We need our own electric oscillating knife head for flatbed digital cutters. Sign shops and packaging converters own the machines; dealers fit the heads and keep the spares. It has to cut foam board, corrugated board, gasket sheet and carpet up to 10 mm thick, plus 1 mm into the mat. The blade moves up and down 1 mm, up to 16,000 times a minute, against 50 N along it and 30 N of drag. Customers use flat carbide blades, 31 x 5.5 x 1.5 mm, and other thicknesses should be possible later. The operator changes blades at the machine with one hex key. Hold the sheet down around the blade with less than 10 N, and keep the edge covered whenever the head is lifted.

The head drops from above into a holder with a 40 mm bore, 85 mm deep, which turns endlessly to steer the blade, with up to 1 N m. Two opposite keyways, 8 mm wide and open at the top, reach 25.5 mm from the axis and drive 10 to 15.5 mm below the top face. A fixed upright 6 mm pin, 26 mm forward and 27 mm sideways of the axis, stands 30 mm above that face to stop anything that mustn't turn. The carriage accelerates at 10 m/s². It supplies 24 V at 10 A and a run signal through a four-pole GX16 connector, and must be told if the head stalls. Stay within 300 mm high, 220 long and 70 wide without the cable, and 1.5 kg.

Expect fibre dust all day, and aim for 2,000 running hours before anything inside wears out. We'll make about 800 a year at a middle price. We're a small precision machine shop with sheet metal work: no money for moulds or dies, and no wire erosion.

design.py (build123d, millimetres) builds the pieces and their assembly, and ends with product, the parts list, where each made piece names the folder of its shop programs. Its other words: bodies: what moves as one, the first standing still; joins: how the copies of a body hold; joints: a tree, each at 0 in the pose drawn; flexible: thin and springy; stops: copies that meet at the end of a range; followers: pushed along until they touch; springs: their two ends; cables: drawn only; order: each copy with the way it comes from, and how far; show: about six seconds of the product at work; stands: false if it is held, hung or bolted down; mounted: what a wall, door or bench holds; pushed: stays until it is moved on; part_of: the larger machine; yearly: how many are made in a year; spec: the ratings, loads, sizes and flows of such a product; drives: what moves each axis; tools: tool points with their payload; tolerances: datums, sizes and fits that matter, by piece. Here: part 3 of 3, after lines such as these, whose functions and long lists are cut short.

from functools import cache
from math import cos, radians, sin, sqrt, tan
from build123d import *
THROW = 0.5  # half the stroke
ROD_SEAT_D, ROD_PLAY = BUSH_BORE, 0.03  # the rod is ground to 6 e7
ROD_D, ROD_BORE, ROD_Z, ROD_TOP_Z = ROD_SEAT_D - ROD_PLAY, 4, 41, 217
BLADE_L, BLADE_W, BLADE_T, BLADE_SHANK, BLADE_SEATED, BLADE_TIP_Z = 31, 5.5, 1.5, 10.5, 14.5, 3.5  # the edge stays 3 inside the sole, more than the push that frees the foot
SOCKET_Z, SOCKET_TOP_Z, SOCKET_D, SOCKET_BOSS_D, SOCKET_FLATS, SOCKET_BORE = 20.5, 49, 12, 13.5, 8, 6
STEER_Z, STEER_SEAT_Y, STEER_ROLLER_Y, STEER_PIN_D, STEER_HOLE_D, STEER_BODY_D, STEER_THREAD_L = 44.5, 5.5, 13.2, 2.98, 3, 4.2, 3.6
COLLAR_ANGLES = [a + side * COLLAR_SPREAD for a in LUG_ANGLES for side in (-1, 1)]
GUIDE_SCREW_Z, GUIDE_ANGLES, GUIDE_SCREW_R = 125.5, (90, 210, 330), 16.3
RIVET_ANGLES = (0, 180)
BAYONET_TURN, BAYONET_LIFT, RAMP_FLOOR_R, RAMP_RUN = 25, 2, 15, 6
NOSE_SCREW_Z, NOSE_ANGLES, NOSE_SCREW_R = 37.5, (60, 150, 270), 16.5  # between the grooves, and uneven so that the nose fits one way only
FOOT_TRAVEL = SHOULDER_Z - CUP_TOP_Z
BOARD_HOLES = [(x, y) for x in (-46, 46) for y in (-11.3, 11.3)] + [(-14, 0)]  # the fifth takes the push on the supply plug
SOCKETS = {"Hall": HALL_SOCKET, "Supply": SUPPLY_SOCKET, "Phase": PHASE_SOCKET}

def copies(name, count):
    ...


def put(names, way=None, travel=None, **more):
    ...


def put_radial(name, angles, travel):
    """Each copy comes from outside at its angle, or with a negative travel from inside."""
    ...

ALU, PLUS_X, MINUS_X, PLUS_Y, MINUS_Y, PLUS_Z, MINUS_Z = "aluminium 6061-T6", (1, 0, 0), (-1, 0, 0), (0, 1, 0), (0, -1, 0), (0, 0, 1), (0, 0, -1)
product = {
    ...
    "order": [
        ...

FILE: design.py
        {"group": "crank", "steps": [put("Crankshaft-1"), put(["Main bearing inner-1", "Main bearing outer-1"], MINUS_X, 20), put(["Crank roller inner-1", "Crank roller outer-1"], PLUS_X, 8),
                                     put("Coupling-2", MINUS_X, 8), put("Coupling screw-2", PLUS_Y, 8), put("Coupling spider-1", MINUS_X, 8)]},
        {"group": "motor", "steps": [put(["Motor stator-1", "Motor front cap-1", "Motor rear cap-1", "Motor rotor-1"]), put("Motor plate-1", PLUS_X, 25), put(copies("Motor screw", 4), PLUS_X, 12),
                                     put("Coupling-1", PLUS_X, 10), put("Coupling screw-1", PLUS_Y, 8), put(copies("Standoff washer", 4), PLUS_X, 5), put(copies("Standoff", 4), PLUS_X, 8)]},
        {"group": "tray", "steps": [put("Tray-1"), put(copies("Board spacer", len(BOARD_HOLES)), MINUS_Z, 10), put(["Clinch nut-1", "Clinch nut-2"], PLUS_Y, 5), put(["Clinch nut-3", "Clinch nut-4"], MINUS_Y, 5),
                                    put("Lead seal-1", MINUS_X, 10)]},
        {"group": "cap", "steps": [put("Bush cap-1"), put("Upper bush-1", MINUS_Z, 14)]},
        {"group": "board", "steps": [put("Driver board-1"), put([f"{name} socket-1" for name in SOCKETS], PLUS_Z, 10)]},
        {"group": "cover", "steps": [put("Cover-1"), put("Gland-1", MINUS_X, 12), put("Gland nut-1", PLUS_X, 10),
                                     put("Warning label-1", MINUS_Y, 10), put("Warning label-2", PLUS_Y, 10), put(copies("Hole plug", 2), PLUS_Z, 10)]},
        {"group": "foot", "steps": [put("Cup-1"), *put_radial("Foot rivet", RIVET_ANGLES, -6), put("Sole-1", MINUS_Z, 8), put("Foot spring-1", PLUS_Z, 20)]},
        {"group": "plug", "steps": [put(["Panel socket-1", "Socket insert-1", *copies("Socket contact", 4)]), put("Socket washer-1", MINUS_X, 15),
                                    put("Socket nut-1", MINUS_X, 15), put("Cable plug-1", PLUS_X, 15)]},
        put("Barrel-1"), put("Swivel spring-1", PLUS_Z, 40), put("@swivel", PLUS_Z, 45), put("Swivel circlip-1", PLUS_Z, 25),
        # The collar's dot goes over the nose's, a quarter turn from the steering slot.
        put("@collar", PLUS_Z, 40), *put_radial("Collar screw", COLLAR_ANGLES, 12),
        # A key through the empty barrel holds the neck by its slot while the locknut is tightened.
        put("Neck ring-1", PLUS_Z, 25), put("Crank housing-1", PLUS_Z, 15), put("Locknut-1", PLUS_Z, 40),
        put("@guide", MINUS_Z, 105), *put_radial("Guide screw", GUIDE_ANGLES, 15),
        put("@rod", PLUS_Z, 180), put("Blade socket-1", MINUS_Z, 25), put("@steering pin", PLUS_Y, 28),
        put("Nose cover-1", MINUS_Z, 25), *put_radial("Nose screw", NOSE_ANGLES, 12),
        # The crank slides in by hand while the chamber is open and the rod is held by its top; the spool's chamfers lead the roller in.
        # Flange screws and tie screws all bear on the main bearing's outer ring: they are tightened crosswise, to 1.5 and 0.6 N m.
        put("@crank", MINUS_X, 28), put("Motor flange-1", MINUS_X, 14), put(copies("Lock washer", 2), MINUS_X, 5), put(copies("Flange screw", 2), MINUS_X, 16),
        put("@tray", PLUS_Z, 15), put(copies("Tray screw", 2), PLUS_Z, 20), put("@cap", PLUS_Z, 25), put(copies("Cap screw", 4), PLUS_Z, 20), put("Oil plug-1", PLUS_Z, 8),
        # The motor's rear stub turns its jaws into line with the spider, which is in view between the standoffs.
        put("@motor", MINUS_X, 100), put(copies("Tie screw", 4), PLUS_X, 62),
        put("Bracket-1", PLUS_Y, 10), put(copies("Bracket screw", 2), PLUS_Y, 22),
        put("@board", PLUS_Z, 20), put(copies("Board screw", len(BOARD_HOLES)), PLUS_Z, 20), put([f"{name} plug-1" for name in SOCKETS], PLUS_Z, 15),
        put("@cover", PLUS_Z, 35), put(["Cover screw-1", "Cover screw-2"], MINUS_Y, 10), put(["Cover screw-3", "Cover screw-4"], PLUS_Y, 10),
        put("Blade clip-1", MINUS_Z, 20), put("Blade-1", MINUS_Z, 16), put("Blade screw-1", MINUS_Y, 15),
        put("@foot", path=[[0, 0, BAYONET_LIFT], [0, 0, -60]], lead=BAYONET_LIFT * 360 / BAYONET_TURN, at=[0, 0, 0]),
        put("@plug", MINUS_Y, 30),
    ],
    "show": [
        {"move": {"foot": FOOT_TRAVEL, "crank": 720}, "seconds": 1},
        {"move": {"crank": 1800}, "seconds": 1, "steady": True},
        {"move": {"crank": 3240, "steer": 180}, "seconds": 1.5, "steady": True},
        {"move": {"crank": 4680, "steer": 0}, "seconds": 1.5, "steady": True},
        {"move": {"foot": 0, "crank": 5400}, "seconds": 1},
    ],
    # The steering pin fits closely in cross holes that are made apart, so both are held on their piece's axis.
    "tolerances": {
        "Rod": {"features": [{"at": [0, (ROD_BORE + ROD_SEAT_D) / 4, STEER_Z - ROD_Z], "d": STEER_HOLE_D, "position": 0.08}]},
        "Blade socket": {"features": [{"at": [0, (ROD_SEAT_D + SOCKET_D) / 4, STEER_Z - SOCKET_Z], "d": STEER_HOLE_D, "position": 0.05}]},
    },
    "spec": {
        "grams": 1370,
        "volts": 24, "watts": 100,
        "work": [{"drive": "crank", "by": "motor", "out": "stroke", "travel": 2 * THROW, "newtons": 50, "rated": 60}],
        "loads": [{"on": "Blade-1", "newtons": 50, "way": PLUS_Z, "at": [0, 0, BLADE_TIP_Z + 5]}, {"on": "Blade-1", "newtons": 30, "way": MINUS_X, "at": [0, 0, BLADE_TIP_Z + 8]}],
    },
}
